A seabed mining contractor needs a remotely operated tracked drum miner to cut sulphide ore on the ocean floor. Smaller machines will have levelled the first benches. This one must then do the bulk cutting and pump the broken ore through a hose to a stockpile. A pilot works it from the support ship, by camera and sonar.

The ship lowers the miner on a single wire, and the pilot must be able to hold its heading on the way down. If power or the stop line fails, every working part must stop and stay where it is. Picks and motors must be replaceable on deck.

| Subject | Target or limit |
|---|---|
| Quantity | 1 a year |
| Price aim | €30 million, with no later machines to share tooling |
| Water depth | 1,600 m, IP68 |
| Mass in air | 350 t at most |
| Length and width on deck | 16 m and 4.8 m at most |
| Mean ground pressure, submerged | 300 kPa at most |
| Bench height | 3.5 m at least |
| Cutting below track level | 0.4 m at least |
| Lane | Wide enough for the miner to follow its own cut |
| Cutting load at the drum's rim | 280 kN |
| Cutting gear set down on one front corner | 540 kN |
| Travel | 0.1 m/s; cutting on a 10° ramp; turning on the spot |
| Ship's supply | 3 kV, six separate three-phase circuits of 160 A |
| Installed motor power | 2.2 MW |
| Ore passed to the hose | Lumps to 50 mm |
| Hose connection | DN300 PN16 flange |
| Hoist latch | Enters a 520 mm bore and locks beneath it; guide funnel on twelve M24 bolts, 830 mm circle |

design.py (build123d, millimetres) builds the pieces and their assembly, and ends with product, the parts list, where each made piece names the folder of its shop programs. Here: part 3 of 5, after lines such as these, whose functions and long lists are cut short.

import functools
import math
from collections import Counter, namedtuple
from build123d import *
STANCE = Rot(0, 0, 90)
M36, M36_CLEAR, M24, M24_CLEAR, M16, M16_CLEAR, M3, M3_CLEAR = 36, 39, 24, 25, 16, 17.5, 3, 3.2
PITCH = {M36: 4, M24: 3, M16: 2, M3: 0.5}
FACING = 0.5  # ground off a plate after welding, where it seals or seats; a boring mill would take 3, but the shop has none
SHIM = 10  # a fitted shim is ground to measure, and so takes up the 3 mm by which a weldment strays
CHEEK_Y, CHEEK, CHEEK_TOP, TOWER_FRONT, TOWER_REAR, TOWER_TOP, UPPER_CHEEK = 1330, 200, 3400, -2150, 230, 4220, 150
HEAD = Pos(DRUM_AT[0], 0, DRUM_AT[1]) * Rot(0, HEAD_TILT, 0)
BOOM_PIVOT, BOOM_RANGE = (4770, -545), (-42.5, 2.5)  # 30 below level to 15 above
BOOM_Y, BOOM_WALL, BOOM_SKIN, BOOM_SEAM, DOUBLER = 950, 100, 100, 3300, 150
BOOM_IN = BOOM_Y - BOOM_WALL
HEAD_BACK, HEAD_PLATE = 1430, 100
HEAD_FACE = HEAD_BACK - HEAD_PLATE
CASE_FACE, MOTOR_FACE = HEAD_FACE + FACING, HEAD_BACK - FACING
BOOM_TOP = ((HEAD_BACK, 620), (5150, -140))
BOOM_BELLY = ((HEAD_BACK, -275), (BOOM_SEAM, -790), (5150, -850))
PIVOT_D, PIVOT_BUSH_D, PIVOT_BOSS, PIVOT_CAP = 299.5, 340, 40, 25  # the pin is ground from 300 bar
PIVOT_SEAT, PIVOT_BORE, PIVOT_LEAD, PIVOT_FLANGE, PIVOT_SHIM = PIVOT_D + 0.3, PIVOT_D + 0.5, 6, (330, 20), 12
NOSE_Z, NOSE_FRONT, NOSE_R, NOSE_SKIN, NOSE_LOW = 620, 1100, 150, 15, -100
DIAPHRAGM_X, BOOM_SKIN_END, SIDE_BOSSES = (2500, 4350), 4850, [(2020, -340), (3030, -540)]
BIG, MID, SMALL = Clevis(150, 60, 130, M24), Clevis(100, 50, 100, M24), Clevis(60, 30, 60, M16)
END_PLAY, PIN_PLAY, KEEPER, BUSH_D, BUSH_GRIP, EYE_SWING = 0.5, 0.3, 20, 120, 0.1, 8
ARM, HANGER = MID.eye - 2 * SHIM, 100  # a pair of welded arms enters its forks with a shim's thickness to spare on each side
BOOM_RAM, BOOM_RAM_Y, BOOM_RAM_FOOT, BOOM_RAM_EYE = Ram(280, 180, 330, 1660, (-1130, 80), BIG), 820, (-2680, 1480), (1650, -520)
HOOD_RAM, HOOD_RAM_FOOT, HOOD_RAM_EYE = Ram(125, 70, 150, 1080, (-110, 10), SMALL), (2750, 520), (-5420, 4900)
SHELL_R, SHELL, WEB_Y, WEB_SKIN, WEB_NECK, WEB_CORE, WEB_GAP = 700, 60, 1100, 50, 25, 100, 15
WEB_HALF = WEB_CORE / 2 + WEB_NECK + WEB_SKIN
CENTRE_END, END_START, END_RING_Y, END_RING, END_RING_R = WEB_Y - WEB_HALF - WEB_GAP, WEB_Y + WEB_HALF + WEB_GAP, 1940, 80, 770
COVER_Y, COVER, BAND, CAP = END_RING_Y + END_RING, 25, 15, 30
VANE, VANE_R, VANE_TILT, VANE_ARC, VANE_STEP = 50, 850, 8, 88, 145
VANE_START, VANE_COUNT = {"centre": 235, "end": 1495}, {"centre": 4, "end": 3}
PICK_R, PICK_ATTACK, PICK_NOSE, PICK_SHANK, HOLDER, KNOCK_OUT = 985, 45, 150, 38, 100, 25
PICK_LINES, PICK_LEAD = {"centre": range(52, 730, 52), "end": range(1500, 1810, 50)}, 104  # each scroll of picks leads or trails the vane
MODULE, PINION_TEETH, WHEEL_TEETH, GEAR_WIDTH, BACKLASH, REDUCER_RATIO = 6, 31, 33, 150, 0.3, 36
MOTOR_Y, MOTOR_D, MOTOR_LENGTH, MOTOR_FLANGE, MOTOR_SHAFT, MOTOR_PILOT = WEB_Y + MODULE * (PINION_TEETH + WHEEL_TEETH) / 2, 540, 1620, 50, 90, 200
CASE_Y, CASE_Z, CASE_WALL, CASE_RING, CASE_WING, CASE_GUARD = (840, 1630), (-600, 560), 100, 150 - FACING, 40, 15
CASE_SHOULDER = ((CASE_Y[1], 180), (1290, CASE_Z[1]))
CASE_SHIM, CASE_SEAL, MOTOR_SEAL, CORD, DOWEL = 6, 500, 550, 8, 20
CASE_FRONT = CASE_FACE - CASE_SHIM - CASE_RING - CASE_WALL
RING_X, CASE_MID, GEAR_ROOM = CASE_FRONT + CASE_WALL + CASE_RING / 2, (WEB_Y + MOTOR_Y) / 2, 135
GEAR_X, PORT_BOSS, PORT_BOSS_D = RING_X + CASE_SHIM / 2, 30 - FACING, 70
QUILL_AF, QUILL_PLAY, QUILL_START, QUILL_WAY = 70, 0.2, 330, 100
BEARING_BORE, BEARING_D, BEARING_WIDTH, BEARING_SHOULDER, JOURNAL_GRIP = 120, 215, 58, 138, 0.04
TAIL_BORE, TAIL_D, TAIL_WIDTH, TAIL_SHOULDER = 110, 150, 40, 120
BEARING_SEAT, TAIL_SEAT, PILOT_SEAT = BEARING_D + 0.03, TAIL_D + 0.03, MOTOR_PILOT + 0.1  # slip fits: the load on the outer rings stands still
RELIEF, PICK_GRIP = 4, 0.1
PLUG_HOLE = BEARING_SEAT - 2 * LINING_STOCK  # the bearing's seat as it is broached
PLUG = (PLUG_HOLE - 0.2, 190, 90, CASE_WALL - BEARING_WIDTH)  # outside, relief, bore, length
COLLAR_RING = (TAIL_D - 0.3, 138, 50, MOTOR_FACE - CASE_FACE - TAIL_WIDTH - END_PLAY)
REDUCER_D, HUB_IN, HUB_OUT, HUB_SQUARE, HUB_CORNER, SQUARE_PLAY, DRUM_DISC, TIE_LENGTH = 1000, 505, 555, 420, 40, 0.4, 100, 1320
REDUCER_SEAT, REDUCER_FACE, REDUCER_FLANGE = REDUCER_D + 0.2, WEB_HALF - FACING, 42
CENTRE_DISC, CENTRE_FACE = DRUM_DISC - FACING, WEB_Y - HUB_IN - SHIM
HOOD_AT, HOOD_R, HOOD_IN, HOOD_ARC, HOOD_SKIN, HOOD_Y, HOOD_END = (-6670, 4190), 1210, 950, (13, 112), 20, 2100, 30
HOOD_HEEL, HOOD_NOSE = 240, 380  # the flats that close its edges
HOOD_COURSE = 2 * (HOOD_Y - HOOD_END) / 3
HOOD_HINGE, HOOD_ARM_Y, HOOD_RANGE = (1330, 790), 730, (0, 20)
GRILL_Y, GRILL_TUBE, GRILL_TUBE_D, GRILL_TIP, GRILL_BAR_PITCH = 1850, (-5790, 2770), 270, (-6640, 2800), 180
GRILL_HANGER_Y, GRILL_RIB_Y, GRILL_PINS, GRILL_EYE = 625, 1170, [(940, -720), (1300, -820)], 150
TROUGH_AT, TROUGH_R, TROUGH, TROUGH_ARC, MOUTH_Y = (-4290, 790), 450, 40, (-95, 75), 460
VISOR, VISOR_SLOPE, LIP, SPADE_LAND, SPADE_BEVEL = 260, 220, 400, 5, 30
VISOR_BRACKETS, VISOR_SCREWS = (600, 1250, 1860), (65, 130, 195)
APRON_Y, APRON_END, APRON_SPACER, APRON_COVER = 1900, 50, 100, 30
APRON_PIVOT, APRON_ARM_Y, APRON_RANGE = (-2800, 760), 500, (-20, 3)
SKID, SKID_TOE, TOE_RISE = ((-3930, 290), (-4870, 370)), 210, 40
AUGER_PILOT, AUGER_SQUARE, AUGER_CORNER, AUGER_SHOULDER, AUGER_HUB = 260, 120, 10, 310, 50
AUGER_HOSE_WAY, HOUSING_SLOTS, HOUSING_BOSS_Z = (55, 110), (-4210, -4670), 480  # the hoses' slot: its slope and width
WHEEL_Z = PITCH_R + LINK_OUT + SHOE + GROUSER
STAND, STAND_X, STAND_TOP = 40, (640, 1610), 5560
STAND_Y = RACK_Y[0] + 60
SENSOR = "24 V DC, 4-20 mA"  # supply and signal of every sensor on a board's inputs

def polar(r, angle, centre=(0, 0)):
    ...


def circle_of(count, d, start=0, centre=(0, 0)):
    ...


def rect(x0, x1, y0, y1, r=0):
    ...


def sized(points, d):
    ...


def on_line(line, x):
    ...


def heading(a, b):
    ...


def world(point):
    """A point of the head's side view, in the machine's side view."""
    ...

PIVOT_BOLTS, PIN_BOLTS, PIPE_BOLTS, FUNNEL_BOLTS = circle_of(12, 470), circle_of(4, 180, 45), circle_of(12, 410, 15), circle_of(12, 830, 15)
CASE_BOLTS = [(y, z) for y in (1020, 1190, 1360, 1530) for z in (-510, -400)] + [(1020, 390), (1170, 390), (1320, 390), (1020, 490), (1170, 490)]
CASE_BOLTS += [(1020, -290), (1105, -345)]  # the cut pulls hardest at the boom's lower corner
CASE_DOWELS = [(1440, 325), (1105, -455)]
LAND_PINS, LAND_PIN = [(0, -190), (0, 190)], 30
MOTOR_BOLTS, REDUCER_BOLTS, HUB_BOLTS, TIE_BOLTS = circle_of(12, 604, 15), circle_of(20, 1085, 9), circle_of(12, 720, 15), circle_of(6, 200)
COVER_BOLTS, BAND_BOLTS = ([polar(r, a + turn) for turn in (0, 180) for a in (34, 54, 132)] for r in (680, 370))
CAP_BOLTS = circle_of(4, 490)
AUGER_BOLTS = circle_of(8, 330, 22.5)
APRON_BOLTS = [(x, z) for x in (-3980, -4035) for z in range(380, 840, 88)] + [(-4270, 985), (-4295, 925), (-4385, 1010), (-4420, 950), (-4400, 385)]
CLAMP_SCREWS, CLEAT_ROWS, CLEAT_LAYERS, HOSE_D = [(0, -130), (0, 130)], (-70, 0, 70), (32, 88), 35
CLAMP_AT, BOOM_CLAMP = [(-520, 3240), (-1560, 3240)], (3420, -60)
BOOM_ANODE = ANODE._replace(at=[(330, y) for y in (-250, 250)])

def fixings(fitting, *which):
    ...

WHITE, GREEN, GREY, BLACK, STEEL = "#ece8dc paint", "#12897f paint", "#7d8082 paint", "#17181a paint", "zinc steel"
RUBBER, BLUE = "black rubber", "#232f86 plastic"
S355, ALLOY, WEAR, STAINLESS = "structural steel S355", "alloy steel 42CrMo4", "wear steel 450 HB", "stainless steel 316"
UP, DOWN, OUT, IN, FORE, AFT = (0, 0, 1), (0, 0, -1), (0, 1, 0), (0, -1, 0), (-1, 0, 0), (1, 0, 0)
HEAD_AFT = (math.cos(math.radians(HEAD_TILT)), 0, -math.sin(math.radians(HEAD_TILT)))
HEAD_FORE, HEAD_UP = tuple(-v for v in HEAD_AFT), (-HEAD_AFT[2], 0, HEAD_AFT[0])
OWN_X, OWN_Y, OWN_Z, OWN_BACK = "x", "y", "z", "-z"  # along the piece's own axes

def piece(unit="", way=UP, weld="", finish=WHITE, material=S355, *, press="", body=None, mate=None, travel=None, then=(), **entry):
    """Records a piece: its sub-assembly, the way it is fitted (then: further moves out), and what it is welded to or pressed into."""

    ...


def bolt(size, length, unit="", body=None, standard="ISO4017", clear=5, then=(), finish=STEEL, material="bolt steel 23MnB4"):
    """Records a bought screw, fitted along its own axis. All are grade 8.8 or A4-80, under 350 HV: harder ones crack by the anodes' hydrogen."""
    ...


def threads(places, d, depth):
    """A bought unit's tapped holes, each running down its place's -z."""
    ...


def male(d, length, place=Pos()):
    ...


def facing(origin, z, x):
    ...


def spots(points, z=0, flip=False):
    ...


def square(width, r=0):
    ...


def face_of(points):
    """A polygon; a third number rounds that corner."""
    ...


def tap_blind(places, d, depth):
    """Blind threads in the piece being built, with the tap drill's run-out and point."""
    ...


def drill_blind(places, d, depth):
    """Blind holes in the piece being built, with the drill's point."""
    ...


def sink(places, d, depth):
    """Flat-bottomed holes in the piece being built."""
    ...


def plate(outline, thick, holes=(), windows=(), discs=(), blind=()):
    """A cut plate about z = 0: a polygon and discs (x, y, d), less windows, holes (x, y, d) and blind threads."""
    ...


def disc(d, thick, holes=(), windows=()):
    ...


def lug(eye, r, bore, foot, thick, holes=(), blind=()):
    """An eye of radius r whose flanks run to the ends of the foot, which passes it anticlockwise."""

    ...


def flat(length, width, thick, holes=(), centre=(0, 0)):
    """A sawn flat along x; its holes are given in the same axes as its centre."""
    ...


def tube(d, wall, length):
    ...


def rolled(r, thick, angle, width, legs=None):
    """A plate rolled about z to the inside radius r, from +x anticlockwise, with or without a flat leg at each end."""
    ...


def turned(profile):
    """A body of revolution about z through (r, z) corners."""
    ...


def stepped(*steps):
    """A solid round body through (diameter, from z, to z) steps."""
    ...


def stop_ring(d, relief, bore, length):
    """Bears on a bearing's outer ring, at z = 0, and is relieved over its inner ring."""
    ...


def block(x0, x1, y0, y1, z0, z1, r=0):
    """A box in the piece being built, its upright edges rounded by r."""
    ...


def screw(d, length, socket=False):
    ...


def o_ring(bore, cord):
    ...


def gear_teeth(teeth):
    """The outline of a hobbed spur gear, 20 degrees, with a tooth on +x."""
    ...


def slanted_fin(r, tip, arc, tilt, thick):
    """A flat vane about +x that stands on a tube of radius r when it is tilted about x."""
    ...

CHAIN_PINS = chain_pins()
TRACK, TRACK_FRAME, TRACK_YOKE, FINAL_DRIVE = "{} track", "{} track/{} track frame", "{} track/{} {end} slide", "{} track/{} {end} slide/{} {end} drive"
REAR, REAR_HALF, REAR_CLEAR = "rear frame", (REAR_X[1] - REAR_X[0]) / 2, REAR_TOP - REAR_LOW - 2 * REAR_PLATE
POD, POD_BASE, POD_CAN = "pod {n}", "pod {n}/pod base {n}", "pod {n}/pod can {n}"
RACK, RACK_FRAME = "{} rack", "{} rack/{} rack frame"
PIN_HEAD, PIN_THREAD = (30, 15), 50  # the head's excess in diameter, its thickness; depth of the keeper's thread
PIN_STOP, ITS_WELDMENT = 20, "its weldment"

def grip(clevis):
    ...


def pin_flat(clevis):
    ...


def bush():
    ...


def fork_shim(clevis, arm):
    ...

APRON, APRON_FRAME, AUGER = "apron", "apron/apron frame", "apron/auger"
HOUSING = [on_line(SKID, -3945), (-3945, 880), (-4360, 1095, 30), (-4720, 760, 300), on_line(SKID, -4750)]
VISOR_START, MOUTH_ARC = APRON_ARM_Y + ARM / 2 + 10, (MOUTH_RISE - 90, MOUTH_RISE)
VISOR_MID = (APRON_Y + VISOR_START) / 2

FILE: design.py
@piece(APRON_FRAME, FORE, "Trough")
def make_visor_bracket():  # x runs down the visor from the trough's edge, and y into the trough
    centre = polar(-TROUGH_R, TROUGH_ARC[1] - VISOR_SLOPE)
    threads = [facing((run, 0, 0), IN, AFT) for run in VISOR_SCREWS]
    with BuildPart() as part:
        with BuildSketch():
            add(face_of([(0, 0), (VISOR - 30, 0), (VISOR - 30, 45), (0, 120), (-150, 120), (-150, 0)]))
            with Locations(centre):
                Circle(TROUGH_R, mode=Mode.INTERSECT)
        extrude(amount=25, both=True)
        tap_blind(threads, M16, 28)
    return part.part


@piece(APRON, (-0.64, 0, 0.77), finish=GREY, travel=300)
def make_visor():
    return flat(APRON_Y - VISOR_START, VISOR, 25, [(y, run, M16_CLEAR) for y in VISOR_BRACKETS for run in VISOR_SCREWS], (VISOR_MID, VISOR / 2))


@bolt(M16, 50, APRON)
def make_visor_bolt():
    return screw(M16, 50)


@piece(APRON_FRAME, UP, "Mouth roof, Apron horn")
def make_mouth_visor():
    return flat(APRON_ARM_Y - ARM, VISOR + 60, 25)


@piece(APRON, OUT, finish="steel", material=STAINLESS, travel=200)
def make_auger_shim():  # under each motor's flange; ground to leave the auger 1 mm of end float
    return disc(380, SHIM, [(0, 0, AUGER_PILOT + 1), *sized(AUGER_BOLTS, M24_CLEAR)])


AUGER_UNIT = dict(material="ductile iron", bought="radial-piston hydraulic motor, 1,900 cm3, 7.5 kNm, with its own bearings")


@piece(APRON, OUT, finish="#c0457a paint", travel=450, grams=85e3, **AUGER_UNIT)
def make_auger_motor():
    with BuildPart() as part:
        add(stepped((240, -280, -APRON_END), (AUGER_PILOT, -APRON_END, 0), (380, 0, 30), (270, 30, 80)))
        add(stepped((100.2, -280, -200), (162, -200, -49)), mode=Mode.SUBTRACT)
        sink(spots(AUGER_BOLTS, 30), M24_CLEAR, 30)
    return part.part


@piece(APRON, finish=STEEL, body="auger", mate="Auger motor", grams=30e3, **AUGER_UNIT)
def make_auger_motor_shaft():
    with BuildPart() as part:
        add(stepped((200, -AUGER_SHOULDER, -280.2), (100, -280.2, -199.8), (160, -199.8, -50)))
        block(-AUGER_SQUARE / 2, AUGER_SQUARE / 2, -AUGER_SQUARE / 2, AUGER_SQUARE / 2, -AUGER_SHOULDER - AUGER_HUB - 10, -AUGER_SHOULDER, AUGER_CORNER + 2)
        chamfer(part.faces().sort_by(Axis.Z)[0].edges(), 3)
    return part.part


@bolt(M24, 80, APRON)
def make_auger_bolt():
    return screw(M24, 80)


@piece(APRON, OUT)
def make_housing_cover():
    return plate(HOUSING, APRON_COVER, sized(APRON_BOLTS, M16_CLEAR), [rect(x - 45, x + 45, 0, on_line(SKID, x)[1] + 50, 10) for x in HOUSING_SLOTS])


@bolt(M16, 60, APRON, clear=200)
def make_housing_bolt():
    return screw(M16, 60)


# ---------------------------------------------------------------- boom
BOOM, BOOM_BOX, HEAD_PLATES = "boom", "boom/boom box", "Left head plate, Right head plate"
# The skins meet at their inner edges; the open V outside is the weld's.
TOP_RUN = (on_line(BOOM_TOP, HEAD_BACK - BOOM_SKIN * math.sin(math.radians(heading(*BOOM_TOP)))), on_line(BOOM_TOP, BOOM_SKIN_END))
BELLY_ROOT = BOOM_SKIN * math.tan(math.radians(heading(*BOOM_BELLY[1:]) - heading(*BOOM_BELLY[:2])) / 2)
BELLY_RUNS = ((BOOM_BELLY[0], polar(-BELLY_ROOT, heading(*BOOM_BELLY[:2]), BOOM_BELLY[1])),
              (polar(BELLY_ROOT, heading(*BOOM_BELLY[1:]), BOOM_BELLY[1]), on_line(BOOM_BELLY[1:], BOOM_SKIN_END)))
FACED_FROM = {-1: CASE_Y[0] - 3, 1: BOOM_Y + 8}  # the head plates are faced under the gear case and under the motor


def head_plate(hand):
    """Its z is aft. The motor's threads are blind, so that none passes the gear case's seal."""

    def handed(points):
        return [(hand * y, *rest) for y, *rest in points]

    outline = [(0, CASE_Z[0]), (CASE_Y[1], CASE_Z[0], 40), *sized(CASE_SHOULDER, 100), (BOOM_Y + 60, CASE_Z[1]), (BOOM_Y, NOSE_Z), (0, NOSE_Z)]
    holes = [(MOTOR_Y, 0, PILOT_SEAT), (WEB_Y, 0, TAIL_SEAT), (430, 170, 300), *sized(CASE_BOLTS, M36_CLEAR), *sized(CASE_DOWELS, DOWEL)]
    motor = spots(handed((MOTOR_Y + y, z) for y, z in MOTOR_BOLTS), HEAD_PLATE / 2 - FACING)
    with BuildPart() as part:
        add(plate(handed(outline), HEAD_PLATE, handed(holes), blind=(motor, M24, 55)))
        for way, start in FACED_FROM.items():
            extrude(Pos(0, 0, way * HEAD_PLATE / 2) * face_of(handed(rect(start, 2 * BOOM_Y, -2 * NOSE_Z, 2 * NOSE_Z))), FACING, both=True, mode=Mode.SUBTRACT)
    return part.part


@piece(BOOM_BOX, HEAD_FORE)
def make_left_head_plate():
    return head_plate(-1)


@piece(BOOM_BOX, HEAD_FORE, "Left head plate")
def make_right_head_plate():
    return head_plate(1)


@piece(BOOM_BOX, OUT, HEAD_PLATES)
def make_boom_front_side():
    return plate([BOOM_BELLY[0], BOOM_BELLY[1], on_line(BOOM_TOP, BOOM_SEAM), BOOM_TOP[0]], BOOM_WALL)


@piece(BOOM_BOX, OUT, "Boom front side")
def make_boom_rear_side():
    cleat = [(BOOM_CLAMP[0] + dx, BOOM_CLAMP[1] + dz, M24) for dx, dz in CLAMP_SCREWS]
    return plate([BOOM_BELLY[1], (*BOOM_BELLY[2], 250), (*BOOM_TOP[1], 250), on_line(BOOM_TOP, BOOM_SEAM)], BOOM_WALL, [(*BOOM_PIVOT, PIVOT_D + 20), *cleat])


def diaphragm(x, belly):
    low, high = on_line(belly, x)[1] + BOOM_SKIN + 12, on_line(BOOM_TOP, x)[1] - BOOM_SKIN - 10
    return plate(rect(-BOOM_IN, BOOM_IN, low, high), 50, [(y, (low + high) / 2, 340) for y in (-430, 430)])


@piece(BOOM_BOX, HEAD_UP, "Boom front side")
def make_front_diaphragm():
    return diaphragm(DIAPHRAGM_X[0], BOOM_BELLY[:2])


@piece(BOOM_BOX, HEAD_UP, "Boom rear side")
def make_rear_diaphragm():
    return diaphragm(DIAPHRAGM_X[1], BOOM_BELLY[1:])


def boom_skin(run, count, holes=()):
    return plate(rect(0, math.dist(*run) / count, -BOOM_IN, BOOM_IN), BOOM_SKIN, holes)


@piece(BOOM_BOX, DOWN, HEAD_PLATES + ", Boom front side, Boom front belly")
def make_boom_front_belly():
    return boom_skin(BELLY_RUNS[0], 2)


@piece(BOOM_BOX, DOWN, "Boom rear side, Boom front belly, Boom rear belly")
def make_boom_rear_belly():
    return boom_skin(BELLY_RUNS[1], 2)


@piece(BOOM_BOX, OWN_Z, HEAD_PLATES + ", Boom front side, Boom rear side, Boom top")
def make_boom_top():
    return boom_skin(TOP_RUN, 3, sized(fixings(BOOM_ANODE), M16))


@piece(BOOM_BOX, OUT, "Boom rear side")
def make_pivot_doubler():
    outline = [(3950, 40), (3850, -260), (4330, -820), (5120, -870, 250), (5120, -170, 250)]
    return plate(outline, DOUBLER, [(*BOOM_PIVOT, PIVOT_BUSH_D)])


@piece(BOOM_BOX, DOWN, "Boom front side, Boom front belly")
def make_ram_eye_lug():
    return lug(BOOM_RAM_EYE, 160, BIG.d, [on_line(BOOM_BELLY[:2], x) for x in (1820, 1450)], BIG.lug)


@piece(BOOM_BOX, HEAD_FORE, HEAD_PLATES)
def make_nose_rib():  # follows the picks' circle, and hooks under the head plate; 300 MPa of 335 there at the most, with the tracks' whole pull on the grill's lip
    inside, (upper, lower) = NOSE_FRONT + NOSE_SKIN, GRILL_PINS
    line = heading(upper, lower) - 90
    front = [(inside, NOSE_Z - NOSE_SKIN, NOSE_R - NOSE_SKIN), (inside, NOSE_LOW - 60, 200), polar(GRILL_EYE, 150, upper)]
    eyes = [polar(GRILL_EYE, line, upper), polar(GRILL_EYE, line, lower), polar(GRILL_EYE, 10, lower)]
    outline = [(HEAD_FACE, NOSE_Z - NOSE_SKIN), *front, *eyes, (HEAD_BACK, CASE_Z[0]), (HEAD_FACE, CASE_Z[0])]
    cope = (HEAD_FACE, CASE_Z[0], 30)  # clears the head plate's edge, and rounds the corner
    return plate(outline, BIG.lug, [*sized(GRILL_PINS, BIG.d), cope], discs=sized(GRILL_PINS, 2 * GRILL_EYE))


@piece(BOOM_BOX, DOWN, HEAD_PLATES + ", Boom front belly")
def make_nose_strut():  # backs the head plate behind each grill fork, and leads the grill's thrust to the front diaphragm
    return plate([(HEAD_BACK, CASE_Z[0]), (DIAPHRAGM_X[0], CASE_Z[0]), on_line(BOOM_BELLY[:2], DIAPHRAGM_X[0]), BOOM_BELLY[0]], BIG.lug)


@piece(BOOM_BOX, HEAD_FORE, HEAD_PLATES + ", Nose rib")
def make_nose_skin():
    return rolled(NOSE_R - NOSE_SKIN, NOSE_SKIN, 90, 2 * CASE_Y[0] - 10, (HEAD_FACE - NOSE_FRONT - NOSE_R, NOSE_Z - NOSE_R - NOSE_LOW))


@piece(BOOM_BOX, HEAD_UP, HEAD_PLATES)
def make_hood_hinge_lug():
    return lug(HOOD_HINGE, 100, MID.d, [(NOSE_FRONT + NOSE_R, NOSE_Z), (HEAD_BACK, NOSE_Z)], MID.lug)


@piece(BOOM_BOX, HEAD_UP, "Boom top")
def make_hood_ram_lug():
    return lug(HOOD_RAM_FOOT, 62, SMALL.d, [on_line(BOOM_TOP, x) for x in (2640, 2900)], SMALL.lug)


@piece(BOOM_BOX, OWN_Z, "Boom top, Boom front side", travel=60)
def make_lifting_boss():
    return disc(120, 30, [(0, 0, M24)])


PIVOT_LENGTH, SHIM_Y = 2 * (CHEEK_Y + END_PLAY), CHEEK_Y - CHEEK - PIVOT_SHIM / 2


@piece(BOOM, OUT, finish="bronze", material="phosphor bronze", press="Pivot doubler", bought="flanged self-lubricating bronze bush 300 x 340 x 167.5", grams=35e3)
def make_pivot_bush():
    inner, outer, flange = PIVOT_BORE / 2, (PIVOT_BUSH_D + BUSH_GRIP) / 2, SHIM_Y - PIVOT_SHIM / 2 - BOOM_Y - DOUBLER - END_PLAY
    return turned([(inner, 3 - DOUBLER), (inner + 3, -DOUBLER), (outer - 2, -DOUBLER), (outer, 6 - DOUBLER), (outer, 0), (210, 0), (210, flange), (inner + 3, flange), (inner, flange - 3)])


@piece(way=FORE, finish="steel", material=STAINLESS, travel=600)
def make_pivot_shim():  # the boom goes in with 12 mm to spare on each side; these are then ground to leave 0.5
    return disc(420, PIVOT_SHIM, [(0, 0, PIVOT_D + 1)])


@piece(way=OUT, finish="chrome", material=ALLOY)
def make_pivot_pin():  # runs right through the boom and rests in both cheeks
    r, end = PIVOT_D / 2, PIVOT_LENGTH / 2
    with BuildPart() as part:
        add(turned([(0, -end), (r - PIVOT_LEAD, -end), (r, PIVOT_LEAD - end), (r, end - PIVOT_LEAD), (r - PIVOT_LEAD, end), (0, end)]))
        tap_blind(spots(PIN_BOLTS, end) + spots(PIN_BOLTS, -end, flip=True), M24, 45)
    return part.part


@piece(way=OUT, travel=100)
def make_pivot_flange():  # one on each end of the pin, against its cheek: the pin can neither walk nor turn
    return plate(square(PIVOT_FLANGE[0], 80), PIVOT_FLANGE[1], sized(PIN_BOLTS, M24_CLEAR))


@bolt(M24, 60, clear=50)
def make_pin_bolt():
    return screw(M24, 60)


@piece(way=OUT, finish="chrome", material=STAINLESS)
def make_pivot_cap():
    return disc(530, PIVOT_CAP, sized(PIVOT_BOLTS, M24_CLEAR))


@bolt(M24, 55)
def make_pivot_bolt():
    return screw(M24, 55)


# ---------------------------------------------------------------- cutter head
CUTTER = "cutter head"
GEAR_SET, GEAR_CASE, MOTOR = CUTTER + "/{} gear set", CUTTER + "/{} gear set/{} gear case", "{} cutter motor"
WHEEL_SET = GEAR_SET + "/{} wheel set"
CASE_FRONTS = "Case front, Left case front"
CASE_OUTLINE = [(CASE_Y[0], CASE_Z[0], 40), (CASE_Y[1], CASE_Z[0], 40), *sized(CASE_SHOULDER, 100), (CASE_Y[0], CASE_Z[1], 40)]


SHOULDER_TILT = heading(*CASE_SHOULDER) - 90
PORT_CENTRE = (MOTOR_Y, 0)  # the ports' ways lead to the pinion's end of the gear room
FILL_DEPTH = sum((a - b) * v for a, b, v in zip(CASE_SHOULDER[0], PORT_CENTRE, polar(1, SHOULDER_TILT)))
FILL_PORT = facing((*polar(FILL_DEPTH, SHOULDER_TILT, PORT_CENTRE), 0), (*polar(1, SHOULDER_TILT), 0), UP)
DRAIN_PORT, FILL_OUTLET = facing((CASE_Y[1], -90, 0), AFT, UP), (50, 0, 38)
OIL_PORTS = ((FILL_PORT, FILL_DEPTH - GEAR_ROOM + 10), (DRAIN_PORT, 250))  # each with the depth of its drilling


def gear_room(y):
    reach = (MOTOR_Y - WEB_Y) / 2 + GEAR_ROOM
    return rect(y - reach, y + reach, -GEAR_ROOM, GEAR_ROOM, GEAR_ROOM - 5)


def dowel(length):
    return turned([(0, 0), (DOWEL / 2 - 2, 0), (DOWEL / 2, 2), (DOWEL / 2, length - 2), (DOWEL / 2 - 2, length), (0, length)])


def web(thick, windows=()):
    tail = [(300, -600), (CASE_FRONT, -540), (CASE_FRONT, 540), (300, 600)]
    return plate(tail, thick, [(0, 0, REDUCER_D + 6)], windows, [(0, 0, 2 * SHELL_R)])


def case_front(hand):
    """The bearing's seat is in its rear face, which is toward hand * z."""
    with BuildPart() as part:
        add(plate(CASE_OUTLINE, CASE_WALL, [(WEB_Y, 0, PLUG_HOLE)]))
        sink(spots([(WEB_Y, 0)], hand * CASE_WALL / 2, flip=hand < 0), BEARING_SEAT, BEARING_WIDTH)
    return part.part


@piece(GEAR_CASE, HEAD_AFT, finish=GREY)
def make_case_front():  # a weldment in place of a casting
    return case_front(1)


@piece(GEAR_CASE, HEAD_AFT, finish=GREY)
def make_left_case_front():
    return case_front(-1)


@piece(GEAR_CASE, HEAD_FORE, CASE_FRONTS, GREY, travel=200)
def make_case_plug():  # the bearing's shoulder; seal-welded all round and dressed flush before the web is set on it
    return stop_ring(*PLUG)


@piece(GEAR_CASE, HEAD_FORE, CASE_FRONTS + ", Case plug", GREY)
def make_web_core():
    return web(WEB_CORE, [rect(0, CASE_FRONT + 10, -QUILL_WAY / 2, QUILL_WAY / 2)])


@piece(GEAR_CASE, OWN_Z, CASE_FRONTS + ", Case plug, Web core", GREY)
def make_web_neck():  # welded all round its edge and across the plug, it closes the quill's way; behind the drum the edge picks pass it
    return web(WEB_NECK)


@piece(GEAR_CASE, OWN_Z, "Web neck", GREY)
def make_web_skin():  # seal-welded round its rim; the reducer's threads are blind, so that none reaches the oil
    thick = WEB_SKIN - FACING
    return plate(None, thick, [(0, 0, REDUCER_SEAT)], discs=[(0, 0, 2 * SHELL_R)], blind=(spots(REDUCER_BOLTS, thick / 2), M24, 30))


@piece(GEAR_CASE, OWN_Z, "Web neck", GREY)
def make_inner_skin():  # seal-welded round its rim
    return disc(2 * SHELL_R, WEB_SKIN, [(0, 0, REDUCER_SEAT)])


@piece(GEAR_CASE, OWN_X, "Web core", GREY, WEAR, travel=300)
def make_core_breaker():  # holds a fixed pick out to the drum's own cutting circle, so that no ridge stays on the floor; welded on after stress relief
    return make_centre_holder.__wrapped__()


@piece(GEAR_CASE, OUT, CASE_FRONTS, GREY)
def make_case_wing():  # follows the picks' circle, and keeps chips off the case's face
    return plate(rect(800, CASE_FRONT, CASE_Z[0] + 40, 130), CASE_WING, [(0, 0, 2 * (PICK_R + 45))])


@piece(GEAR_CASE, HEAD_AFT, CASE_FRONTS, GREY)
def make_case_ring():  # serves either hand: the face that stays open is the one that is ground
    with BuildPart() as part:
        add(plate(CASE_OUTLINE, CASE_RING, sized(CASE_BOLTS, M36) + sized(CASE_DOWELS + [(CASE_MID, z) for _, z in LAND_PINS], DOWEL), [gear_room(CASE_MID)]))
        for place, depth in OIL_PORTS:
            sink([place], M24 - PITCH[M24], depth)
    return part.part

@piece(GEAR_CASE, OWN_Z, "Case ring", GREY, travel=100)
def make_port_boss():  # seal-welded on, then faced and tapped in one holding: a bare, square seat for the bonded seal
    return disc(PORT_BOSS_D, PORT_BOSS, [(0, 0, M24)])


@piece(GEAR_CASE, OUT, "Case ring", GREY)
def make_case_boss():  # for a lifting eye
    return disc(110, 30, [(0, 0, M24)])


@piece(GEAR_CASE, OUT, CASE_FRONTS + ", Case wing, Case ring", GREY, WEAR, travel=100)
def make_case_guard():  # a wear strip on the case's flank, plug-welded through its holes
    foot, arc = CASE_Z[0] + 40, PICK_R + 45
    plugs = [polar(arc + 40, a) for a in (4, -8, -20)] + [(x, foot + 50) for x in (960, 1090, 1220)]
    outline = [(800, foot), (1300, foot, 15), (1300, foot + 100, 15), (1020, foot + 100, 20), (1115, -150, 400), (1115, 130, 15), (800, 130)]
    return plate(outline, CASE_GUARD, [(0, 0, 2 * arc), *sized(plugs, 20)])


@piece(GEAR_SET, OWN_Z, finish="chrome", material=STAINLESS, travel=60, bought="swivel hose elbow M24 with bonded seal, 14 bore", grams=450, threads=male(M24, 22))
def make_fill_adaptor():  # the case is filled through it, and then kept at 0.5 bar over the sea by its compensator
    outlet = Pos(0, 0, FILL_OUTLET[2]) * Rot(0, 90, 0)
    with BuildPart() as part:
        add([screw(M24, 22), stepped((34, 15, 55)), outlet * stepped((26, 0, FILL_OUTLET[0]))])
        add([stepped((14, -22, 48)), outlet * stepped((12, 0, FILL_OUTLET[0]))], mode=Mode.SUBTRACT)
    return part.part


@piece(GEAR_SET, OWN_Z, finish="chrome", material=STAINLESS, travel=60, bought="magnetic drain plug M24 with bonded seal", grams=200, threads=male(M24, 22))
def make_drain_plug():
    return screw(M24, 22)


REDUCER_UNIT = dict(material="ductile iron", bought=f"bevel planetary reducer {REDUCER_RATIO}:1, 600 kW, with torque limiter, taper roller hub bearings, face seals and O-rings on its spigot")


@piece(GEAR_SET, OUT, finish=GREY, travel=800, grams=3.8e6, **REDUCER_UNIT)
def make_reducer_housing():
    flange = REDUCER_FACE + REDUCER_FLANGE
    with BuildPart() as part:
        add(stepped((900, 80 - HUB_IN, -WEB_HALF), (REDUCER_D, -WEB_HALF, REDUCER_FACE), (1160, REDUCER_FACE, flange), (900, flange, HUB_OUT - 80)))
        chamfer(part.edges().filter_by(GeomType.CIRCLE).group_by(Axis.Z)[1].sort_by(SortBy.RADIUS)[-1], 5)
        Cylinder(150.2, 2 * HUB_OUT, mode=Mode.SUBTRACT)
        sink([Pos(REDUCER_D / 2, 0, 0) * Rot(0, 90, 0)], 140.4, REDUCER_D / 2)
        sink(spots(REDUCER_BOLTS, flange), M24_CLEAR, REDUCER_FLANGE)
    return part.part


@piece(GEAR_SET, finish=GREY, body="drum", mate="Reducer housing", grams=1.4e6, threads=threads(spots(HUB_BOLTS, HUB_OUT), M24, 60), **REDUCER_UNIT)
def make_reducer_output():
    with BuildPart() as part:
        add(stepped((860, -HUB_IN, 79.8 - HUB_IN), (300, 79.8 - HUB_IN, HUB_OUT - 79.8), (860, HUB_OUT - 79.8, HUB_OUT)))
        for low in (-HUB_IN - DRUM_DISC, HUB_OUT):
            extrude(Pos(0, 0, low) * face_of(square(HUB_SQUARE, HUB_CORNER + 2)), DRUM_DISC)
        for end in (0, -1):
            chamfer(part.faces().sort_by(Axis.Z)[end].edges(), 4)
        sink(spots(TIE_BOLTS, HUB_OUT + DRUM_DISC), M24_CLEAR, TIE_LENGTH)
        sink(spots(HUB_BOLTS, HUB_OUT), M24, 60)
    return part.part


def with_hexagon(body, low, high):
    """The body, with the quill's hexagon through it from low to high."""
    with BuildPart() as part:
        add(body)
        with BuildSketch(Plane.XY.offset(low)):
            RegularPolygon((QUILL_AF + QUILL_PLAY) / 2, 6, major_radius=False)
        extrude(amount=high - low, mode=Mode.SUBTRACT)
    return part.part


@piece(GEAR_SET, finish=STEEL, body="{side} quill", mate="Reducer housing", grams=32e3, **REDUCER_UNIT)
def make_reducer_input():
    return with_hexagon(stepped((140, 150.5, 480)), QUILL_START, 480)


@bolt(M24, 70, GEAR_SET, clear=300)
def make_reducer_bolt():
    return screw(M24, 70)


@piece(GEAR_SET, IN, finish="steel", material=STAINLESS, body="drum", travel=300)
def make_drum_shim():  # the gear sets are first tried on the boom; these are then ground, to a taper if need be, so that the centre drum just fills the span
    return disc(860, SHIM, windows=[square(HUB_SQUARE + 0.8, HUB_CORNER)])


BEARING_UNIT = dict(material="bearing steel 100Cr6", bought="spherical roller bearing 22224, 120 x 215 x 58")


def raceway(play):
    return [(82 + play, 0), (88 + play, BEARING_WIDTH / 2), (82 + play, BEARING_WIDTH)]


@piece(WHEEL_SET, finish="chrome", mate="Bearing inner ring", grams=4700, **BEARING_UNIT)
def make_bearing_outer_ring():  # slides into its oiled seat with the wheel, down to the case's plug
    return turned([(BEARING_D / 2, 0), *raceway(0.04), (BEARING_D / 2, BEARING_WIDTH)])


@piece(WHEEL_SET, HEAD_FORE, finish="chrome", press="Gear wheel", body="{side} quill", travel=200, grams=4000, **BEARING_UNIT)
def make_bearing_inner_ring():  # pressed on at the bench, by a sleeve on this ring alone, with the wheel standing on the anvil
    return turned([(BEARING_BORE / 2, 0), *raceway(0), (BEARING_BORE / 2, BEARING_WIDTH)])


BEARING_X, WHEEL_SPAN = CASE_FRONT + CASE_WALL - BEARING_WIDTH, CASE_RING + CASE_SHIM
JOURNALS = {-1: (BEARING_BORE + JOURNAL_GRIP, BEARING_WIDTH, BEARING_SHOULDER), 1: (TAIL_BORE + JOURNAL_GRIP, TAIL_WIDTH, TAIL_SHOULDER)}  # diameter, length, shoulder


@piece(GEAR_SET, HEAD_AFT, finish="steel", material=ALLOY, body="{side} quill", travel=1100)
def make_quill_shaft():  # floats in the wheel and in the reducer, and passes torque only
    with BuildPart() as part:
        with BuildSketch():
            RegularPolygon(QUILL_AF / 2, 6, major_radius=False)
        extrude(amount=CASE_FACE + TAIL_WIDTH + RELIEF - QUILL_START)
    return part.part


@piece(WHEEL_SET, HEAD_AFT, finish="steel", material="case-hardening steel 16MnCr5", body="{side} quill")
def make_gear_wheel():  # runs on its own ground journals
    with BuildPart() as part:
        extrude(gear_teeth(WHEEL_TEETH), GEAR_WIDTH / 2, both=True)
        for way, (d, length, shoulder) in JOURNALS.items():
            seat, end = WHEEL_SPAN / 2, WHEEL_SPAN / 2 + length
            add(turned([(r, way * z) for r, z in ((0, 0), (shoulder / 2, 0), (shoulder / 2, seat), (d / 2, seat), (d / 2, end - 0.8), (d / 2 - 0.8, end), (0, end))]))
    return with_hexagon(part.part, -WHEEL_SPAN, WHEEL_SPAN)


TAIL_UNIT = dict(material="bearing steel 100Cr6", bought="double-row cylindrical roller bearing NNC 4922, 110 x 150 x 40")


def roller_way(play):
    return [(63 + play, 0), (63 + play, 5), (68 + play, 5), (68 + play, TAIL_WIDTH - 5), (63 + play, TAIL_WIDTH - 5), (63 + play, TAIL_WIDTH)]


@piece(way=HEAD_AFT, finish="chrome", press="Gear wheel", body="{side} quill", travel=200, grams=1100, **TAIL_UNIT)
def make_tail_inner_ring():  # goes in from behind, once its case is dowelled and bolted
    return turned([(TAIL_BORE / 2, 0), *roller_way(0), (TAIL_BORE / 2, TAIL_WIDTH)])


@piece(finish="chrome", body="boom", mate="Tail inner ring", grams=900, **TAIL_UNIT)
def make_tail_outer_ring():
    return turned([(TAIL_D / 2, 0), *roller_way(0.04), (TAIL_D / 2, TAIL_WIDTH)])


@piece(GEAR_SET, HEAD_AFT, finish=STEEL, travel=200)
def make_case_shim():  # holds the O-ring, and limits its squeeze to a quarter
    return plate(CASE_OUTLINE, CASE_SHIM, [(CASE_MID, 0, CASE_SEAL + 2 * CORD - 0.5), *sized(CASE_BOLTS, M36_CLEAR), *sized(CASE_DOWELS, M24_CLEAR)])


@piece(GEAR_SET, HEAD_AFT, finish=STEEL, travel=200)
def make_seal_land():  # the inner wall of the O-ring's groove
    return disc(CASE_SEAL - 6, CASE_SHIM, sized(LAND_PINS, DOWEL + 0.25), [gear_room(0)])


@piece(GEAR_SET, HEAD_AFT, finish="steel", material=ALLOY, press="Case ring", travel=100, bought=f"ISO2338 {DOWEL}x{LAND_PIN}")
def make_land_pin():
    return dowel(LAND_PIN)


@piece(GEAR_SET, HEAD_AFT, finish=RUBBER, material="rubber NBR", travel=600, bought=f"ORING {CASE_SEAL}x{CORD}")
def make_case_seal():
    return o_ring(CASE_SEAL, CORD)


@piece(way=HEAD_AFT, finish="steel", material=ALLOY, press="Case ring", body="boom", travel=200, bought=f"ISO2338 {DOWEL}x160")
def make_case_dowel():
    return dowel(160)


@piece(way=HEAD_AFT, finish="bronze", material="phosphor bronze", body="boom", travel=200)
def make_thrust_collar():  # faced to measure, to leave the wheel 0.5 of end float; it stops the quill too, and the motor's flange keeps it in
    return stop_ring(*COLLAR_RING)


@bolt(M36, 150, body="boom")
def make_case_bolt():
    return screw(M36, 150)


MOTOR_UNIT = dict(material="cast iron", bought=f"oil-filled subsea induction motor, 600 kW, 3 kV, 140 A, 1,480 rpm, with winding thermistors and their isolating transmitter ({SENSOR})")
PINION_SEAT, KEY_WIDTH, KEY_TOP = MOTOR_FACE - GEAR_X - GEAR_WIDTH / 2, 25, 50.4  # DIN 6885 key for a 90 mm shaft


@piece(MOTOR, finish=GREEN, grams=2.1e6, **MOTOR_UNIT)
def make_motor_stator():
    """x is up and z toward the drum."""
    with BuildPart() as part:
        add(stepped((380, -MOTOR_LENGTH - 50, -MOTOR_LENGTH), (MOTOR_D + 40, -MOTOR_LENGTH, 110 - MOTOR_LENGTH), (MOTOR_D, 110 - MOTOR_LENGTH, -MOTOR_FLANGE), (660, -MOTOR_FLANGE, 0), (MOTOR_PILOT, 0, 60)))
        chamfer(part.edges().sort_by(Axis.Z)[-1], 2)
        block(MOTOR_D / 2 - 30, MOTOR_D / 2 + 110, -90, 90, -560, -260, 20)
        with BuildSketch(Plane.XY.offset(-MOTOR_LENGTH)), PolarLocations(MOTOR_D / 2 - 15, 16, 11.25):  # the end cover's bolts
            RegularPolygon(17, 6)
        extrude(amount=-13)
        add(stepped((304, 170 - MOTOR_LENGTH, -120), (130.2, -120, 60)), mode=Mode.SUBTRACT)
        add(turned(rect(MOTOR_SEAL / 2 - 2.5, MOTOR_SEAL / 2 + CORD - 0.25, -0.75 * CORD, 0)), mode=Mode.SUBTRACT)
        sink(spots(MOTOR_BOLTS, -MOTOR_FLANGE, flip=True), M24_CLEAR, MOTOR_FLANGE)
    return part.part


@piece(MOTOR, HEAD_FORE, finish=RUBBER, material="rubber NBR", travel=600, bought=f"ORING {MOTOR_SEAL}x{CORD}")
def make_motor_seal():
    return o_ring(MOTOR_SEAL, CORD)


@piece(MOTOR, finish="steel", body="{side} rotor", mate="Motor stator", grams=760e3, **MOTOR_UNIT)
def make_motor_rotor():
    with BuildPart() as part:
        add(stepped((300, 171 - MOTOR_LENGTH, -121), (130, -121, PINION_SEAT), (MOTOR_SHAFT + 0.04, PINION_SEAT, PINION_SEAT + GEAR_WIDTH)))
        block(36, KEY_TOP - 0.4, 0.02 - KEY_WIDTH / 2, KEY_WIDTH / 2 - 0.02, PINION_SEAT + 5, PINION_SEAT + GEAR_WIDTH - 5)
    return part.part


@piece(MOTOR, HEAD_FORE, finish="steel", material="case-hardening steel 16MnCr5", press="Motor rotor", body="{side} rotor", travel=200)
def make_pinion():
    with BuildPart() as part:
        with BuildSketch():
            add(gear_teeth(PINION_TEETH))
            Circle(MOTOR_SHAFT / 2, mode=Mode.SUBTRACT)
            add(face_of(rect(0, KEY_TOP, -KEY_WIDTH / 2, KEY_WIDTH / 2)), mode=Mode.SUBTRACT)
        extrude(amount=GEAR_WIDTH / 2, both=True)
    return part.part


@bolt(M24, 100, body="boom", clear=50)
def make_motor_bolt():
    return screw(M24, 100)


# ---------------------------------------------------------------- drum
CENTRE_DRUM, END_DRUM, ITS_DRUM = CUTTER + "/centre drum", "{} end drum", "its drum"
HUB_WINDOW = square(HUB_SQUARE + SQUARE_PLAY, HUB_CORNER)  # broached
DRUM_FLOOD = sized(circle_of(2, 960), 150)
PICK_DEPTH, PICK_SEAT = 90, polar(-PICK_NOSE, PICK_ATTACK, (PICK_R, 0))
GAUGE_SEAT, EDGE_SEAT = (polar(-PICK_NOSE, PICK_ATTACK, (PICK_R - 15, lead)) for lead in (200, 220))


def pick_place(seat):
    """Where a pick sits in its holder's plane."""
    return Plane((*seat, 0), (0, 0, 1), (*polar(1, PICK_ATTACK), 0)).location


def knock_out(seat):
    """The cross hole that drains the bore, and takes the wedge which drives a broken pick out."""
    return polar(-PICK_DEPTH - 2, PICK_ATTACK, seat)


def holder(seat, heel, holes=()):
    with BuildPart() as part:
        add(plate([polar(50, PICK_ATTACK + 90, seat), polar(50, PICK_ATTACK - 90, seat), *heel], HOLDER, [(*knock_out(seat), KNOCK_OUT), *holes]))
        drill_blind([pick_place(seat)], PICK_SHANK, PICK_DEPTH)
    return part.part


def lacing(section):
    """(y, angle) of the picks on one side: two to a cutting line, half a turn apart, in two scrolls of the vane's lead."""
    return [(y, 90 * (y - VANE_START[section]) / VANE_STEP + PICK_LEAD + turn) for y in PICK_LINES[section] for turn in (0, 180)]


@piece(CENTRE_DRUM, finish=GREY)
def make_centre_disc():  # both are welded in on one square mandrel, and then faced
    return disc(2 * (SHELL_R - SHELL), CENTRE_DISC, DRUM_FLOOD, [HUB_WINDOW])


@piece(CENTRE_DRUM, IN, "Centre disc", GREY, travel=200)
def make_tie_plate():  # behind the square; the tie bolts draw it, and so the drum, against the reducer's flange
    return disc(680, DRUM_DISC, sized(TIE_BOLTS, M24))


@piece(way=OWN_Z, finish=STEEL, material="bolt steel 23MnB4", body="drum", travel=TIE_LENGTH + 50, bought=f"hexagon tie bolt M24 x {TIE_LENGTH}, grade 8.8", grams=4700,
       threads=male(M24, 73, Pos(0, 0, 73 - TIE_LENGTH)))
def make_tie_bolt():  # drawn up last; until then the gear sets slide on their squares, and each finds its own dowels
    return screw(M24, TIE_LENGTH)


@piece(CENTRE_DRUM, UP, finish=GREY)
def make_centre_ring():  # backs the seam between the shells
    return disc(2 * (SHELL_R - SHELL), 2 * DRUM_DISC, [(0, 0, 400)])


@piece(CENTRE_DRUM, OWN_Y, "Centre disc, Centre ring, Centre shell", GREY)
def make_centre_shell():
    return rolled(SHELL_R - SHELL, SHELL, 180, CENTRE_END)


@piece(CENTRE_DRUM, OWN_X, "Centre shell", GREY, WEAR, travel=400)
def make_centre_vane():  # flat quarter turns in place of a pressed helix
    return slanted_fin(SHELL_R, VANE_R, VANE_ARC, VANE_TILT, VANE)


@piece(CENTRE_DRUM, OWN_X, "Centre shell", GREY, WEAR, travel=1000)
def make_centre_holder():
    return holder(PICK_SEAT, [(830, -235, 50), (615, -325), (690, -45)], [(0, 0, 2 * SHELL_R)])


@piece(END_DRUM, finish=GREY)
def make_end_disc():
    return disc(2 * (SHELL_R - SHELL), DRUM_DISC, sized(HUB_BOLTS, M24_CLEAR) + DRUM_FLOOD, [HUB_WINDOW])


@piece(END_DRUM, OWN_Y, "End disc, End shell", GREY)
def make_end_shell():
    return rolled(SHELL_R - SHELL, SHELL, 180, END_RING_Y - END_START)


@piece(END_DRUM, OUT, "End shell, End ring", GREY)
def make_end_ring():  # in halves, to suit the cutting table
    return disc(2 * END_RING_R, END_RING, [(0, 0, 1200), *sized(COVER_BOLTS[:3], M24)], [rect(-900, 900, -900, 0)])


@piece(END_DRUM, OWN_X, "End shell", GREY, WEAR, travel=400)
def make_end_vane():
    return make_centre_vane.__wrapped__()


@piece(END_DRUM, OWN_X, "End shell", GREY, WEAR, travel=1000)
def make_end_holder():
    return make_centre_holder.__wrapped__()


@piece(END_DRUM, OWN_X, "End ring", GREY, WEAR, travel=1000)
def make_gauge_holder():
    return holder(GAUGE_SEAT, [(815, -35, 40), (END_RING_R, -100), (END_RING_R, 90)])


@piece(ITS_DRUM, OWN_X, "Centre shell, End shell", GREY, WEAR, travel=1000)
def make_edge_holder():  # stands askew beside a web, and leans its pick over the web's skin
    return holder(EDGE_SEAT, [(815, -15, 40), (SHELL_R, -110), (SHELL_R, 90)])


@bolt(M24, 150, body="drum", clear=550)
def make_hub_bolt():
    return screw(M24, 150)


def jacking_holes(r):
    """Eight groups of three holes round a wear band."""
    return [(*polar(22, a + 120 * j, polar(r, a)), 20) for turn in (0, 180) for a in range(turn + 22, turn + 180, 44) for j in range(3)]


@piece(way=OUT, finish=GREY, body="drum")
def make_end_cover():
    return disc(1480, COVER, sized(COVER_BOLTS, M24_CLEAR) + sized(BAND_BOLTS + CAP_BOLTS, M24))


@piece(way=OUT, finish=GREY, body="drum")
def make_outer_band():
    return disc(1480, BAND, [(0, 0, 1250), *sized(COVER_BOLTS, M24_CLEAR), *jacking_holes(680)])


@piece(way=OUT, finish=GREY, body="drum")
def make_inner_band():
    return disc(850, BAND, sized(BAND_BOLTS + CAP_BOLTS, M24_CLEAR) + jacking_holes(370))


@piece(way=OUT, finish=GREY, body="drum")
def make_centre_cap():
    return disc(560, CAP, sized(CAP_BOLTS, M24_CLEAR) + sized(circle_of(4, 130) + circle_of(2, 490, 45), 20))


@bolt(M24, 90, body="drum", clear=200)
def make_cover_bolt():
    return screw(M24, 90)


@bolt(M24, 40, body="drum", clear=200)
def make_band_bolt():
    return screw(M24, 40)


@bolt(M24, 70, body="drum", clear=200)
def make_cap_bolt():
    return screw(M24, 70)


@piece(ITS_DRUM, OWN_Z, finish=GREY, material=ALLOY, press="Centre holder, End holder, Gauge holder, Edge holder, Core breaker", travel=1000, bought="carbide-tipped conical pick, 38 mm shank with spring retainer", grams=3600)
def make_pick():  # the split spring sleeve grips the bore, and the shank turns in it; drawn as one piece
    sleeve, shank, end = (PICK_SHANK + PICK_GRIP) / 2, PICK_SHANK / 2 - 1.5, 5 - PICK_DEPTH
    return turned([(0, end), (shank, end), (shank, end + 8), (sleeve, end + 12), (sleeve, -8), (shank, -8), (shank, 0), (46, 0), (46, 30), (36, 30), (36, 46), (40, 46), (40, 80), (12, 135), (0, PICK_NOSE)])


# ---------------------------------------------------------------- grill and hood
# The boom's submerged weight on a corner of the lip, 540 kN, makes 400 MPa in the tube and 460 in the side plate; the tracks' whole pull against
# a ledge makes 340 in the hangers. They are quenched and tempered, 650 MPa at yield. The pins then bear 70 MPa in shear.
GRILL = "grill"
GRILL_HOLE, GRILL_SIDE, GRILL_LIP, GRILL_BAR = (*GRILL_TUBE, GRILL_TUBE_D + 0.2), 60, 190, 50
GRILL_ROOT, GRILL_SLOPE, GRILL_PAD = GRILL_TIP[0] + GRILL_LIP, ((-6310, 2910), (GRILL_TIP[0], 2840)), 20
GRILL_BACK, GRILL_LOW, GRILL_HIGH = GRILL_TUBE[0] + 180, GRILL_TUBE[1] - 145, GRILL_TUBE[1] + 145


@piece(GRILL, material=ALLOY)
def make_grill_tube():
    return tube(GRILL_TUBE_D, 60, 2 * (GRILL_Y - GRILL_SIDE))


@piece(GRILL, OUT, "Grill tube", material=ALLOY, travel=1500)
def make_grill_hanger():
    (upper, lower), eye, collar = map(world, GRILL_PINS), GRILL_EYE - 10, GRILL_TUBE_D / 2 + 50
    line = heading(upper, lower) + 90
    outline = [(GRILL_ROOT, 2720), polar(collar, -104, GRILL_TUBE), polar(collar, -60, GRILL_TUBE), polar(eye, -60, lower), polar(eye, line, lower), polar(eye, line, upper),
               polar(eye, 150, upper), (-6050, 2950, 150), (GRILL_ROOT, 2855)]
    return plate(outline, HANGER, [GRILL_HOLE, *sized((upper, lower), BIG.d)], discs=[(*GRILL_TUBE, 2 * collar), *sized((upper, lower), 2 * eye)])


@piece(GRILL, OUT, "Grill tube", material=ALLOY, travel=1500)
def make_grill_rib():
    collar = GRILL_TUBE_D / 2 + 25
    return lug(GRILL_TUBE, collar, GRILL_HOLE[2], [(GRILL_ROOT, 2840), (GRILL_ROOT, 2740)], GRILL_BAR)


@piece(GRILL, FORE, "Grill tube", GREY, ALLOY)
def make_grill_bar():
    back = GRILL_TUBE[0] - 20
    return plate([(GRILL_ROOT, 2740), (-5990, GRILL_LOW), (back, GRILL_LOW), (back, GRILL_HIGH), (GRILL_ROOT, 2840)], GRILL_BAR, [(*GRILL_TUBE, GRILL_TUBE_D)])


@piece(GRILL, OUT, "Grill tube", material=ALLOY)
def make_grill_side():
    outline = [(GRILL_BACK, GRILL_HIGH, 140), *GRILL_SLOPE, (GRILL_TIP[0], 2760), (-6410, 2640), (GRILL_BACK, GRILL_LOW, 140)]
    return plate(outline, GRILL_SIDE, [(*GRILL_TUBE, 38), (-6000, 2850, M24_CLEAR)])


@piece(GRILL, FORE, "Grill bar, Grill rib, Grill hanger, Grill side", GREY, WEAR)
def make_grill_lip():
    return flat(2 * (GRILL_Y - GRILL_SIDE), GRILL_LIP, 60)


@piece(GRILL, OUT, "Grill side", material=WEAR)
def make_grill_pad():  # a toothed wear plate on the grill's nose
    teeth = [point for x in (-6540, -6450, -6360) for point in ((x, on_line(GRILL_SLOPE, x)[1]), (x + 10, on_line(GRILL_SLOPE, x)[1] + 30), (x + 45, on_line(GRILL_SLOPE, x)[1] + 35), (x + 50, on_line(GRILL_SLOPE, x + 50)[1]))]
    return plate([(-6270, 2890), (-6260, 2830), (-6500, 2720), (GRILL_TIP[0] + 10, 2770), on_line(GRILL_SLOPE, GRILL_TIP[0] + 10), *teeth], GRILL_PAD)


@piece(way=(0.93, 0, -0.37), finish="steel", material=STAINLESS, body="boom", travel=700)
def make_hanger_shim():  # on each side of the grill's hangers; ground to leave 0.5
    return fork_shim(BIG, HANGER)


HOOD, HOOD_SHELL = "hood", "hood/hood shell"
HOOD_HOLE = (*HOOD_AT, 2 * HOOD_R)


def hood_lap(width):
    """The angle by which the liner ends short of the skin, where a flat of that width closes the edge."""
    outer, inner = HOOD_R - HOOD_SKIN, HOOD_IN + HOOD_SKIN
    return math.degrees(math.acos((outer**2 + inner**2 - width**2) / (2 * outer * inner)))


HOOD_IN_ARC = (HOOD_ARC[0] + hood_lap(HOOD_HEEL), HOOD_ARC[1] - hood_lap(HOOD_NOSE))
HOOD_EDGES = [(polar(HOOD_R - HOOD_SKIN, a, HOOD_AT), polar(HOOD_IN + HOOD_SKIN, b, HOOD_AT)) for a, b in zip(HOOD_ARC, HOOD_IN_ARC)]


def hood_rib(inset, holes=()):
    (rear, front), (rear_in, front_in) = ([polar(r, a, HOOD_AT) for a in arc] for r, arc in ((HOOD_R - inset, HOOD_ARC), (HOOD_IN + inset, HOOD_IN_ARC)))
    rest = [front, front_in, HOOD_AT, rear_in, rear, *[polar(2 * HOOD_R, a, HOOD_AT) for a in (HOOD_ARC[0], -70, -160, HOOD_ARC[1])]]
    return plate(None, HOOD_END, [(*HOOD_AT, 2 * (HOOD_IN + inset)), *holes], [rest], [(*HOOD_AT, 2 * (HOOD_R - inset))])


@piece(HOOD_SHELL, OUT, "Hood liner", GREY)
def make_hood_liner():
    return rolled(HOOD_IN, HOOD_SKIN, HOOD_IN_ARC[1] - HOOD_IN_ARC[0], HOOD_COURSE)


@piece(HOOD_SHELL, UP, "Hood liner")
def make_hood_rib():
    return hood_rib(HOOD_SKIN, [(*polar((HOOD_R + HOOD_IN) / 2, a, HOOD_AT), 110) for a in (30, 55, 80)])


@piece(HOOD_SHELL, UP, "Hood rib, Hood skin")
def make_hood_skin():
    return rolled(HOOD_R - HOOD_SKIN, HOOD_SKIN, HOOD_ARC[1] - HOOD_ARC[0], HOOD_COURSE)


@piece(HOOD_SHELL, FORE, "Hood rib, Hood skin, Hood liner")
def make_hood_nose():
    return flat(3 * HOOD_COURSE, HOOD_NOSE, HOOD_SKIN)


@piece(HOOD_SHELL, DOWN, "Hood rib, Hood skin, Hood liner")
def make_hood_heel():  # ends short of the hood's ends, so that the shell floods and drains
    return flat(3 * HOOD_COURSE - 200, HOOD_HEEL, HOOD_SKIN)


@piece(HOOD_SHELL, OUT, "Hood skin, Hood liner")
def make_hood_end():
    return hood_rib(0)


def hood_foot(*angles):
    return [polar(HOOD_R - 5, a, HOOD_AT) for a in angles]


@piece(HOOD_SHELL, (0.8, 0, 0.6), "Hood skin")
def make_hood_arm():
    return lug(world(HOOD_HINGE), 115, BUSH_D, hood_foot(48, 16), ARM, [HOOD_HOLE])


@piece(HOOD_SHELL, (0.8, 0, 0.6), "Hood skin")
def make_hood_horn():
    return lug(HOOD_RAM_EYE, 62, SMALL.d, hood_foot(48, 24), SMALL.lug, [HOOD_HOLE])


@piece(HOOD_SHELL, UP, "Hood skin")
def make_hood_eye():
    return lug(polar(HOOD_R + 70, 106, HOOD_AT), 55, 50, hood_foot(110, 101), 30, [HOOD_HOLE])


@piece(HOOD, OUT, finish="bronze", material="phosphor bronze", press="Hood arm", travel=200)
def make_hood_bush():  # graphite-plugged, so it needs no grease; drawn plain
    return bush()


# ---------------------------------------------------------------- places
def side(y):
    """For a piece drawn in the side view (x, z)."""
    return facing((0, y, 0), IN, AFT)


def across(x):
    """For a piece drawn in the front view (y, z)."""
    return facing((x, 0, 0), AFT, OUT)


def outward(x, y, z):
    return facing((x, y, z), OUT, AFT)


def slope(a, b, y=0):
    """x from a toward b in the side view, z square to that line."""
    dx, dz = polar(1, heading(a, b))
    return facing((a[0], y, a[1]), (-dz, 0, dx), (dx, 0, dz))


def both(*places, flip="z"):
    """Each place and its mirror image on the other side, for a piece that is symmetric along its own axis flip."""
    found = []
    for place in places:
        plane = Plane(place)
        origin, x, z = (Vector(v.X, -v.Y, v.Z) for v in (plane.origin, plane.x_dir, plane.z_dir))
        found += [facing(origin, -z if flip == "z" else z, -x if flip == "x" else x), place]
    return found


def twin(*places):
    return both(*places, flip="y")


def each(places, points, z=0, flip=False):
    return [place * spot for place in places for spot in spots(points, z, flip)]


def at(places, make):
    part = make()
    return [Part(part.wrapped.Moved((STANCE * place).wrapped), part.label) for place in places]


ALONG_Y, UPRIGHT, ON_EDGE, TURNED, OVER = Rot(0, 0, 90), Rot(0, 90, 0), Rot(90, 0, 0), Rot(0, 0, 180), Rot(180, 0, 0)


def lug_planes(y, clevis):
    return [side(y + hand * (clevis.eye / 2 + END_PLAY + clevis.lug / 2)) for hand in (-1, 1)]


def shim_places(point, y, clevis, arm):
    return both(*[side(y + hand * (clevis.eye + arm) / 4) * Pos(*point) for hand in (-1, 1)])


def ram_place(line, y):
    dx, dz = polar(1, heading(*line))
    return facing((line[0][0], y, line[0][1]), (dx, 0, dz), (dz, 0, -dx))

def pin_places(point, y, clevis, head):
    """A joint's pins, with their heads outboard (1) or inboard (-1)."""
    place = facing((point[0], y + head * grip(clevis) / 2, point[1]), (0, head, 0), AFT)
    return twin(place) if y else [place]


def keeper_places(pins, clevis, depth=0.5):
    return [p * Pos(0, 0, -grip(clevis) - depth * KEEPER) * OVER for p in pins]


def stop_places(pins, clevis):
    return [p * Pos(pin_flat(clevis) + END_PLAY + PIN_STOP / 2, 0, PIN_HEAD[1] / 2) * ALONG_Y for p in pins]


def wheel_place(x):
    """z along a wheel's axis, x toward a pin of the chain."""
    seated = max(CHAIN_PINS, key=lambda p: p[0] * x)
    return side(0) * Pos(x, WHEEL_Z) * Rot(0, 0, heading((x, WHEEL_Z), seated)) * OVER


def axial(y, angle=0):
    """On the drum's axis."""
    return HEAD * side(y) * Rot(0, 0, angle)


def vane_places(section):
    return both(*[axial(VANE_START[section] + k * VANE_STEP, 90 * k) * Rot(-VANE_TILT, 0, 0) for k in range(VANE_COUNT[section])])


def askew(y, count, leans, start, hand=1):
    """A ring of holders, turned about their radius by each of the leans in turn, outward (1) or inward (-1)."""
    return both(*[axial(y, start + 360 * k / count) * Rot(-hand * leans[k % len(leans)], 0, 0) for k in range(count)])


def standing(fitting, z, *which):
    return [Pos(x, y, z) for k, (x, y) in enumerate(fitting.at) if k in which or not which]


def hanging(fitting, k):
    return both(outward(fitting.at[k][0], STAND_Y + STAND / 2, fitting.at[k][1]), flip="x")


# ---------------------------------------------------------------- from the copies to the product's lists
UNIT_BODIES = {AUGER: "auger", CENTRE_DRUM: "drum", END_DRUM: "drum", APRON: "apron", BOOM: "boom", CUTTER: "boom", MOTOR: "boom", GRILL: "boom", HOOD: "hood"}
UNIT_WAYS = {"{} step guard": (OUT, 900), "outlet": (UP, 2500), "{} track frame": (UP, 1500), "{} {end} slide": (OWN_X, 1600), "{} {end} drive": (OUT, 500), TRACK: (OUT, 1500), REAR: (AFT, 1000), POD: ([(0, 0, 130), (0, 800, 0)], 0),
             "pod base {n}": (UP, 300), "pod can {n}": (UP, 400), "{} rack frame": (UP, 1500), RACK: (OUT, 1500), "apron frame": (UP, 1500), "auger": ((-1, 0, -0.05), 1300), APRON: (FORE, 1500),
             "boom box": (UP, 1500), BOOM: (FORE, 1500), "{} gear case": (UP, 1500), "{} wheel set": (HEAD_AFT, 400), "{} gear set": (OUT, 900), "centre drum": (OUT, 900), CUTTER: (HEAD_FORE, 1200),
             MOTOR: ([tuple(260 * v for v in HEAD_AFT), (0, 900, 0)], 0), END_DRUM: (OUT, 900), GRILL: (DOWN, 700), "hood shell": (UP, 1500), HOOD: (UP, 900)}
WELDMENTS = {"frame": "", "apron": APRON_FRAME, "boom": BOOM_BOX, "hood": HOOD_SHELL}
ONE_BY_ONE = {"Motor bolt", "Fitting bolt", "Keeper bolt"}
IN_ROWS = {"Pick", "Centre holder", "End holder", "Track shoe", "Shoe bolt", "Guard rib", "Frame web", "Yoke web", "Frame spigot", "Grease valve", "Board spacer", "Pod connector", "Feed saddle", "Cage post", "Grill bar"}
# Pins that go in from a gap between their forks: the further moves out of it, for the apron rams' eyes and the grill's upper pins
PIN_WAYS = {**dict.fromkeys(("Middle pin-5", "Middle pin-6"), [(-1000, 0, 600)]), **dict.fromkeys(("Large pin-5", "Large pin-6"), [(650, 0, -300), (0, 0, -700)])}
Copy = namedtuple("Copy", "name kind shape centre units body box")
